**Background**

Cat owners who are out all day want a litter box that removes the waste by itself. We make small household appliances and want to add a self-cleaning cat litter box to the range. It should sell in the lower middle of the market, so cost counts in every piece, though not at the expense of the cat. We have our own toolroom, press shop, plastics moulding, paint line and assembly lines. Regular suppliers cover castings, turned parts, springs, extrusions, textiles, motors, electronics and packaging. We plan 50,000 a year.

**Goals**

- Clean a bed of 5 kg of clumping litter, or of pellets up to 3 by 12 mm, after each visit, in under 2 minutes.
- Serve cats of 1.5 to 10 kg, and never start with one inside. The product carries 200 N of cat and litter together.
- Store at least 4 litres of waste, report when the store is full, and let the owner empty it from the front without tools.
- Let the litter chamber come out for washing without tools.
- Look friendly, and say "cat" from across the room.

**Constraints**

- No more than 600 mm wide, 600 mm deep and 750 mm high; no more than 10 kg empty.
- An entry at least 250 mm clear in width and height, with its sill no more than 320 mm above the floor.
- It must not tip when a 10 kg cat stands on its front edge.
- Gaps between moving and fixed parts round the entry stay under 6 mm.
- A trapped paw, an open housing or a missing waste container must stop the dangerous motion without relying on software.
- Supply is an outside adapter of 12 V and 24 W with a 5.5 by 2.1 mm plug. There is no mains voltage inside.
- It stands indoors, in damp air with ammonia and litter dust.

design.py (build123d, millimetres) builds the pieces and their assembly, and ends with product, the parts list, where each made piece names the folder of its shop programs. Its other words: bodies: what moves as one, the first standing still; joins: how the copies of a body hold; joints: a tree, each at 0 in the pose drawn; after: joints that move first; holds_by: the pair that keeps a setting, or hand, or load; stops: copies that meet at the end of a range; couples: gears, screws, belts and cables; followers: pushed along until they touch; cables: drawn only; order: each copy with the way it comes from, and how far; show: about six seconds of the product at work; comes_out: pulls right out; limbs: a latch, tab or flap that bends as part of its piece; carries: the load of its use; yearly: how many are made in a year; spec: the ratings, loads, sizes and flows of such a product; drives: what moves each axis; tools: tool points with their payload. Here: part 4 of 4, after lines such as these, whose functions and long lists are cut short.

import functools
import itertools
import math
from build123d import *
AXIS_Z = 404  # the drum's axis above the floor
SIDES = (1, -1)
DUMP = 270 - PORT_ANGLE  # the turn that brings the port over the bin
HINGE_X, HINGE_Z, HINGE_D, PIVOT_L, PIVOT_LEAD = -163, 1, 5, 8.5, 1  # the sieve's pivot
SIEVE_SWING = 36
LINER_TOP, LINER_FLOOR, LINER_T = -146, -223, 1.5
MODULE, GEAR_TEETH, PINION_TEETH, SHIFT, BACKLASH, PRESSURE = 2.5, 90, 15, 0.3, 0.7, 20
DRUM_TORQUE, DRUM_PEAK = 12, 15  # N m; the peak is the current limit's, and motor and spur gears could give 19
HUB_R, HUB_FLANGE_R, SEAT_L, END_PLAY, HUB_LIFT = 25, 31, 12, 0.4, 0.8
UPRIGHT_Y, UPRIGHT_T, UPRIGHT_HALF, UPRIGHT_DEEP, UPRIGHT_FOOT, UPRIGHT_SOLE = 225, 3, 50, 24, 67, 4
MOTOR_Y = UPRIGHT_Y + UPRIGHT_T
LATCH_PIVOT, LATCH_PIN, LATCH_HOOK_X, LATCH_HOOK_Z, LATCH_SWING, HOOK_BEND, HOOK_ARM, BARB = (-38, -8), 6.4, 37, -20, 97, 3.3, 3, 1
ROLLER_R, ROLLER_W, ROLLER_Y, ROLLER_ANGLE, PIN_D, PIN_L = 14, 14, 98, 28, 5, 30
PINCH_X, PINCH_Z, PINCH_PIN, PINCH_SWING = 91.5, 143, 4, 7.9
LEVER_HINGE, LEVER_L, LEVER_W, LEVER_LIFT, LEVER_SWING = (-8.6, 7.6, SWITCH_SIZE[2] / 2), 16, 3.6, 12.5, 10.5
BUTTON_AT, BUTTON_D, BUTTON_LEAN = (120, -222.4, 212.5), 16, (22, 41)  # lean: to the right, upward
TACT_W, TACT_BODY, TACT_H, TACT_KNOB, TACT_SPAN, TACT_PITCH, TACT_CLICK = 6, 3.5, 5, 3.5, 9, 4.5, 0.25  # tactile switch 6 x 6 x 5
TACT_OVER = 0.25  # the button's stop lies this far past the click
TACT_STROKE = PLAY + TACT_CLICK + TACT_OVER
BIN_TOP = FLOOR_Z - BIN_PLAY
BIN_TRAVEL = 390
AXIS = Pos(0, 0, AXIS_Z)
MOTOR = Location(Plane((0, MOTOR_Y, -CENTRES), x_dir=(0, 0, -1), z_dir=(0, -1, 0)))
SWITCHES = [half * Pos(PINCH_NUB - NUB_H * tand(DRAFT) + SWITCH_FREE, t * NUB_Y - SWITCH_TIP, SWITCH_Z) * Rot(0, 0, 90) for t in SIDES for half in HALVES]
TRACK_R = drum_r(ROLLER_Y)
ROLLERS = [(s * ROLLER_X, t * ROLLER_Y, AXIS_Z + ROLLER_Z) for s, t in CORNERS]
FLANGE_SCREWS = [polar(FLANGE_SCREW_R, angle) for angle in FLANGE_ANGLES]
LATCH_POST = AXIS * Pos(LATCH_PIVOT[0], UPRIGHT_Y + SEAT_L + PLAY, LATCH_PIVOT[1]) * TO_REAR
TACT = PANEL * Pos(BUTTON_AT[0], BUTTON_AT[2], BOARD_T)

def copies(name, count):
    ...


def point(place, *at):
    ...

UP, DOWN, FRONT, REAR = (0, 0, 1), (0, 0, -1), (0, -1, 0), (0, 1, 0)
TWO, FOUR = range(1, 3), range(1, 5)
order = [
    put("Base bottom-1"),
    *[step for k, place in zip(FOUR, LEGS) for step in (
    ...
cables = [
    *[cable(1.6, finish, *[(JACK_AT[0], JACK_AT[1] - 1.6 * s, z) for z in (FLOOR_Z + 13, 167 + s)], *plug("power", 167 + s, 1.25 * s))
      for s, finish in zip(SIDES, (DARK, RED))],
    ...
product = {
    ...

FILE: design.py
    "bodies": {
        "base": ["Base bottom-1"],
        "drum": ["Drum rear-1", "Drum front-1", *copies("Flange screw", len(FLANGE_SCREWS)), "Partition-1", "Liner frame-1", "Liner-1", "Liner weight-1",
                 "Weight shim-1", "Weight washer-1", "Weight screw-1", "Drum gear-1", *copies("Gear screw", 6), *copies("Position magnet", 2),
                 "Hub-1", *copies("Hub screw", 3)],
        "sieve": ["Sieve-1"],
        "motor shaft": ["Motor shaft-1", "Pinion-1", "Set screw-1", "Bearing inner-1"],
        **{f"roller {k}": [f"Roller-{k}"] for k in FOUR},
        "bin": ["Bin-1", "Bin magnet-1", "Magnet screw-1", "Scent holder-1"],
        "hub latch": ["Hub latch-1"],
        "button": ["Button-1"],
        "tact knob": ["Tact knob-1"],
        **{f"pinch bar {k}": [f"Pinch bar-{k}"] for k in TWO},
        **{f"switch lever {k}": [f"Switch lever-{k}"] for k in FOUR},
    },
    "joins": [
        *[join for k in FOUR for join in ([f"Load cell-{k}", f"Leg socket-{k}", "glue"], [f"Leg-{k}", f"Leg socket-{k}", "snap"], [f"Foot pad-{k}", f"Post-{k}", "press"])],
        *[[seal_, "Base top-1", "glue"] for seal_ in copies("End seal", 2) + copies("Side seal", 4)],
        ["Bearing inner-1", "Pinion-1", "glue"], ["Bearing outer-1", "Upright-1", "glue"], ["Liner-1", "Liner frame-1", "overmould"],
        ["Cover magnet-1", "Right side-1", "glue"], ["Cover magnet-2", "Rear cover-1", "glue"], ["Hood magnet-1", "Top cover-1", "glue"], ["Hood reed-1", "Left side-1", "glue"],
        ["Contact pads-1", "Left side-1", "glue"], ["Contact pins-1", "Base top-1", "glue"], ["Level sensor-1", "Base bottom-1", "glue"],
        ["Tact switch-1", "Panel board-1", "solder"], ["Presence sensor-1", "Panel board-1", "solder"], ["Scent holder-1", "Bin-1", "rests"],
        *[join for hand in ("Right", "Left") for join in (
            [f"{hand} latch-1", "Base top-1", "snap"], ["Top cover-1", f"{hand} side-1", "snap"], [f"{hand} ear-1", "Top cover-1", "glue"])],
    ],
    "joints": [
        {"name": "drum", "type": "hinge", "on": "base", "moves": "drum", "at": [0, 0, AXIS_Z], "axis": list(FRONT), "range": [-180, 270]},
        {"name": "motor shaft", "type": "hinge", "on": "base", "moves": "motor shaft", "at": point(AXIS * MOTOR), "axis": list(FRONT)},
        {"name": "sieve", "type": "hinge", "on": "drum", "moves": "sieve", "at": point(AXIS, HINGE_X, 0, HINGE_Z), "axis": list(FRONT), "range": [0, SIEVE_SWING],
         "holds_by": "load"},
        *[{"name": f"roller {k}", "type": "hinge", "on": "base", "moves": f"roller {k}", "at": list(at), "axis": list(FRONT)} for k, at in zip(FOUR, ROLLERS)],
        {"name": "bin", "type": "slide", "on": "base", "moves": "bin", "at": [0, 0, BIN_TOP], "axis": list(FRONT), "range": [0, BIN_TRAVEL], "comes_out": True},
        {"name": "hub latch", "type": "hinge", "on": "base", "moves": "hub latch", "at": point(LATCH_POST), "axis": list(FRONT), "range": [0, LATCH_SWING],
         "after": {"hub hook": HOOK_BEND}, "holds_by": ["Hub latch-1", "Upright-1"]},
        {"name": "button", "type": "slide", "on": "base", "moves": "button", "at": list(BUTTON_AT), "axis": list(REAR), "range": [0, TACT_STROKE]},
        {"name": "tact knob", "type": "slide", "on": "base", "moves": "tact knob", "at": point(TACT, 0, 0, TACT_H), "axis": list(REAR),
         "range": [0, TACT_CLICK + TACT_OVER]},  # past the click it is the board that gives
        *[{"name": f"pinch bar {k}", "type": "hinge", "on": "base", "moves": f"pinch bar {k}", "at": [s * PINCH_X, 0, PINCH_Z], "axis": [0, s, 0],
           "range": [0, PINCH_SWING]} for k, s in zip(TWO, SIDES)],
        *[{"name": f"switch lever {k}", "type": "hinge", "on": "base", "moves": f"switch lever {k}", "at": point(place, *LEVER_HINGE), "axis": list(DOWN),
           "range": [0, LEVER_SWING]} for k, place in zip(FOUR, SWITCHES)],
    ],
    "limbs": [{"name": "hub hook", "of": "Hub latch-1", "box": [[LATCH_HOOK_X - 3, UPRIGHT_Y, LATCH_HOOK_Z - 11], [LATCH_HOOK_X + 9, UPRIGHT_Y + SEAT_L + 1, 0]],
               "at": point(AXIS, LATCH_HOOK_X + HOOK_ARM / 2, MOTOR_Y + 4, 0), "axis": list(FRONT), "range": [0, HOOK_BEND]}],
    "stops": [
        {"joint": "sieve", "at": SIEVE_SWING, "between": ["Sieve-1", "Partition-1"]},
        {"joint": "bin", "at": 0, "between": ["Bin-1", "Base bottom-1"]},
        {"joint": "hub latch", "at": LATCH_SWING, "between": ["Hub latch-1", "Upright-1"]},
        {"joint": "button", "at": 0, "between": ["Button-1", "Base top-1"]},
        {"joint": "button", "at": TACT_STROKE, "between": ["Button-1", "Light guide-1"]},
        *[{"joint": f"pinch bar {k}", "at": at, "between": [f"Pinch bar-{k}", "Base top-1"]} for k in TWO for at in (0, PINCH_SWING)],
    ],
    "followers": [
        {"joint": "tact knob", "between": ["Tact knob-1", "Button-1"], "toward": -1},
        *[{"joint": f"switch lever {k}", "between": [f"Switch lever-{k}", f"Pinch bar-{2 - k % 2}"], "toward": -1} for k in FOUR],
    ],
    "couples": [
        {"follows": "motor shaft", "drive": "drum", "ratio": -GEAR_TEETH / PINION_TEETH, "between": ["Pinion-1", "Drum gear-1"]},
        *[{"follows": f"roller {k}", "drive": "drum", "friction": True, "ratio": -TRACK_R / ROLLER_R, "between": [f"Roller-{k}", "Drum front-1" if y < 0 else "Drum rear-1"]}
          for k, (x, y, z) in zip(FOUR, ROLLERS)],
    ],
    "drives": [{"joint": "drum", "by": ["Gearbox-1", "Motor shaft-1"], "rated": DRUM_TORQUE, "peak": DRUM_PEAK, "speed": 8}],
    "tools": [{"on": "Liner-1", "at": point(AXIS, 0, 0, LINER_TOP - 40), "payload_kg": 5}],  # the bed of litter
    "carries": [{"on": ["Drum front-1", "Drum rear-1"], "newtons": 200}],  # cat and litter
    "cables": cables,
    "order": order,
    "show": [
        {"move": {"drum": DUMP}, "seconds": 2.2},
        {"move": {"sieve": SIEVE_SWING}, "seconds": 0.4},
        {"move": {"drum": -25}, "seconds": 2},
        {"move": {"drum": 0, "sieve": 0}, "seconds": 0.6},
        {"move": {"bin": 220}, "seconds": 0.9},
        {"move": {"bin": 0}, "seconds": 0.7},
    ],
    "spec": {"grams": 8200, "volts": 12, "watts": 24, "loads": [{"joint": "drum", "newton_metres": DRUM_TORQUE}]},
}
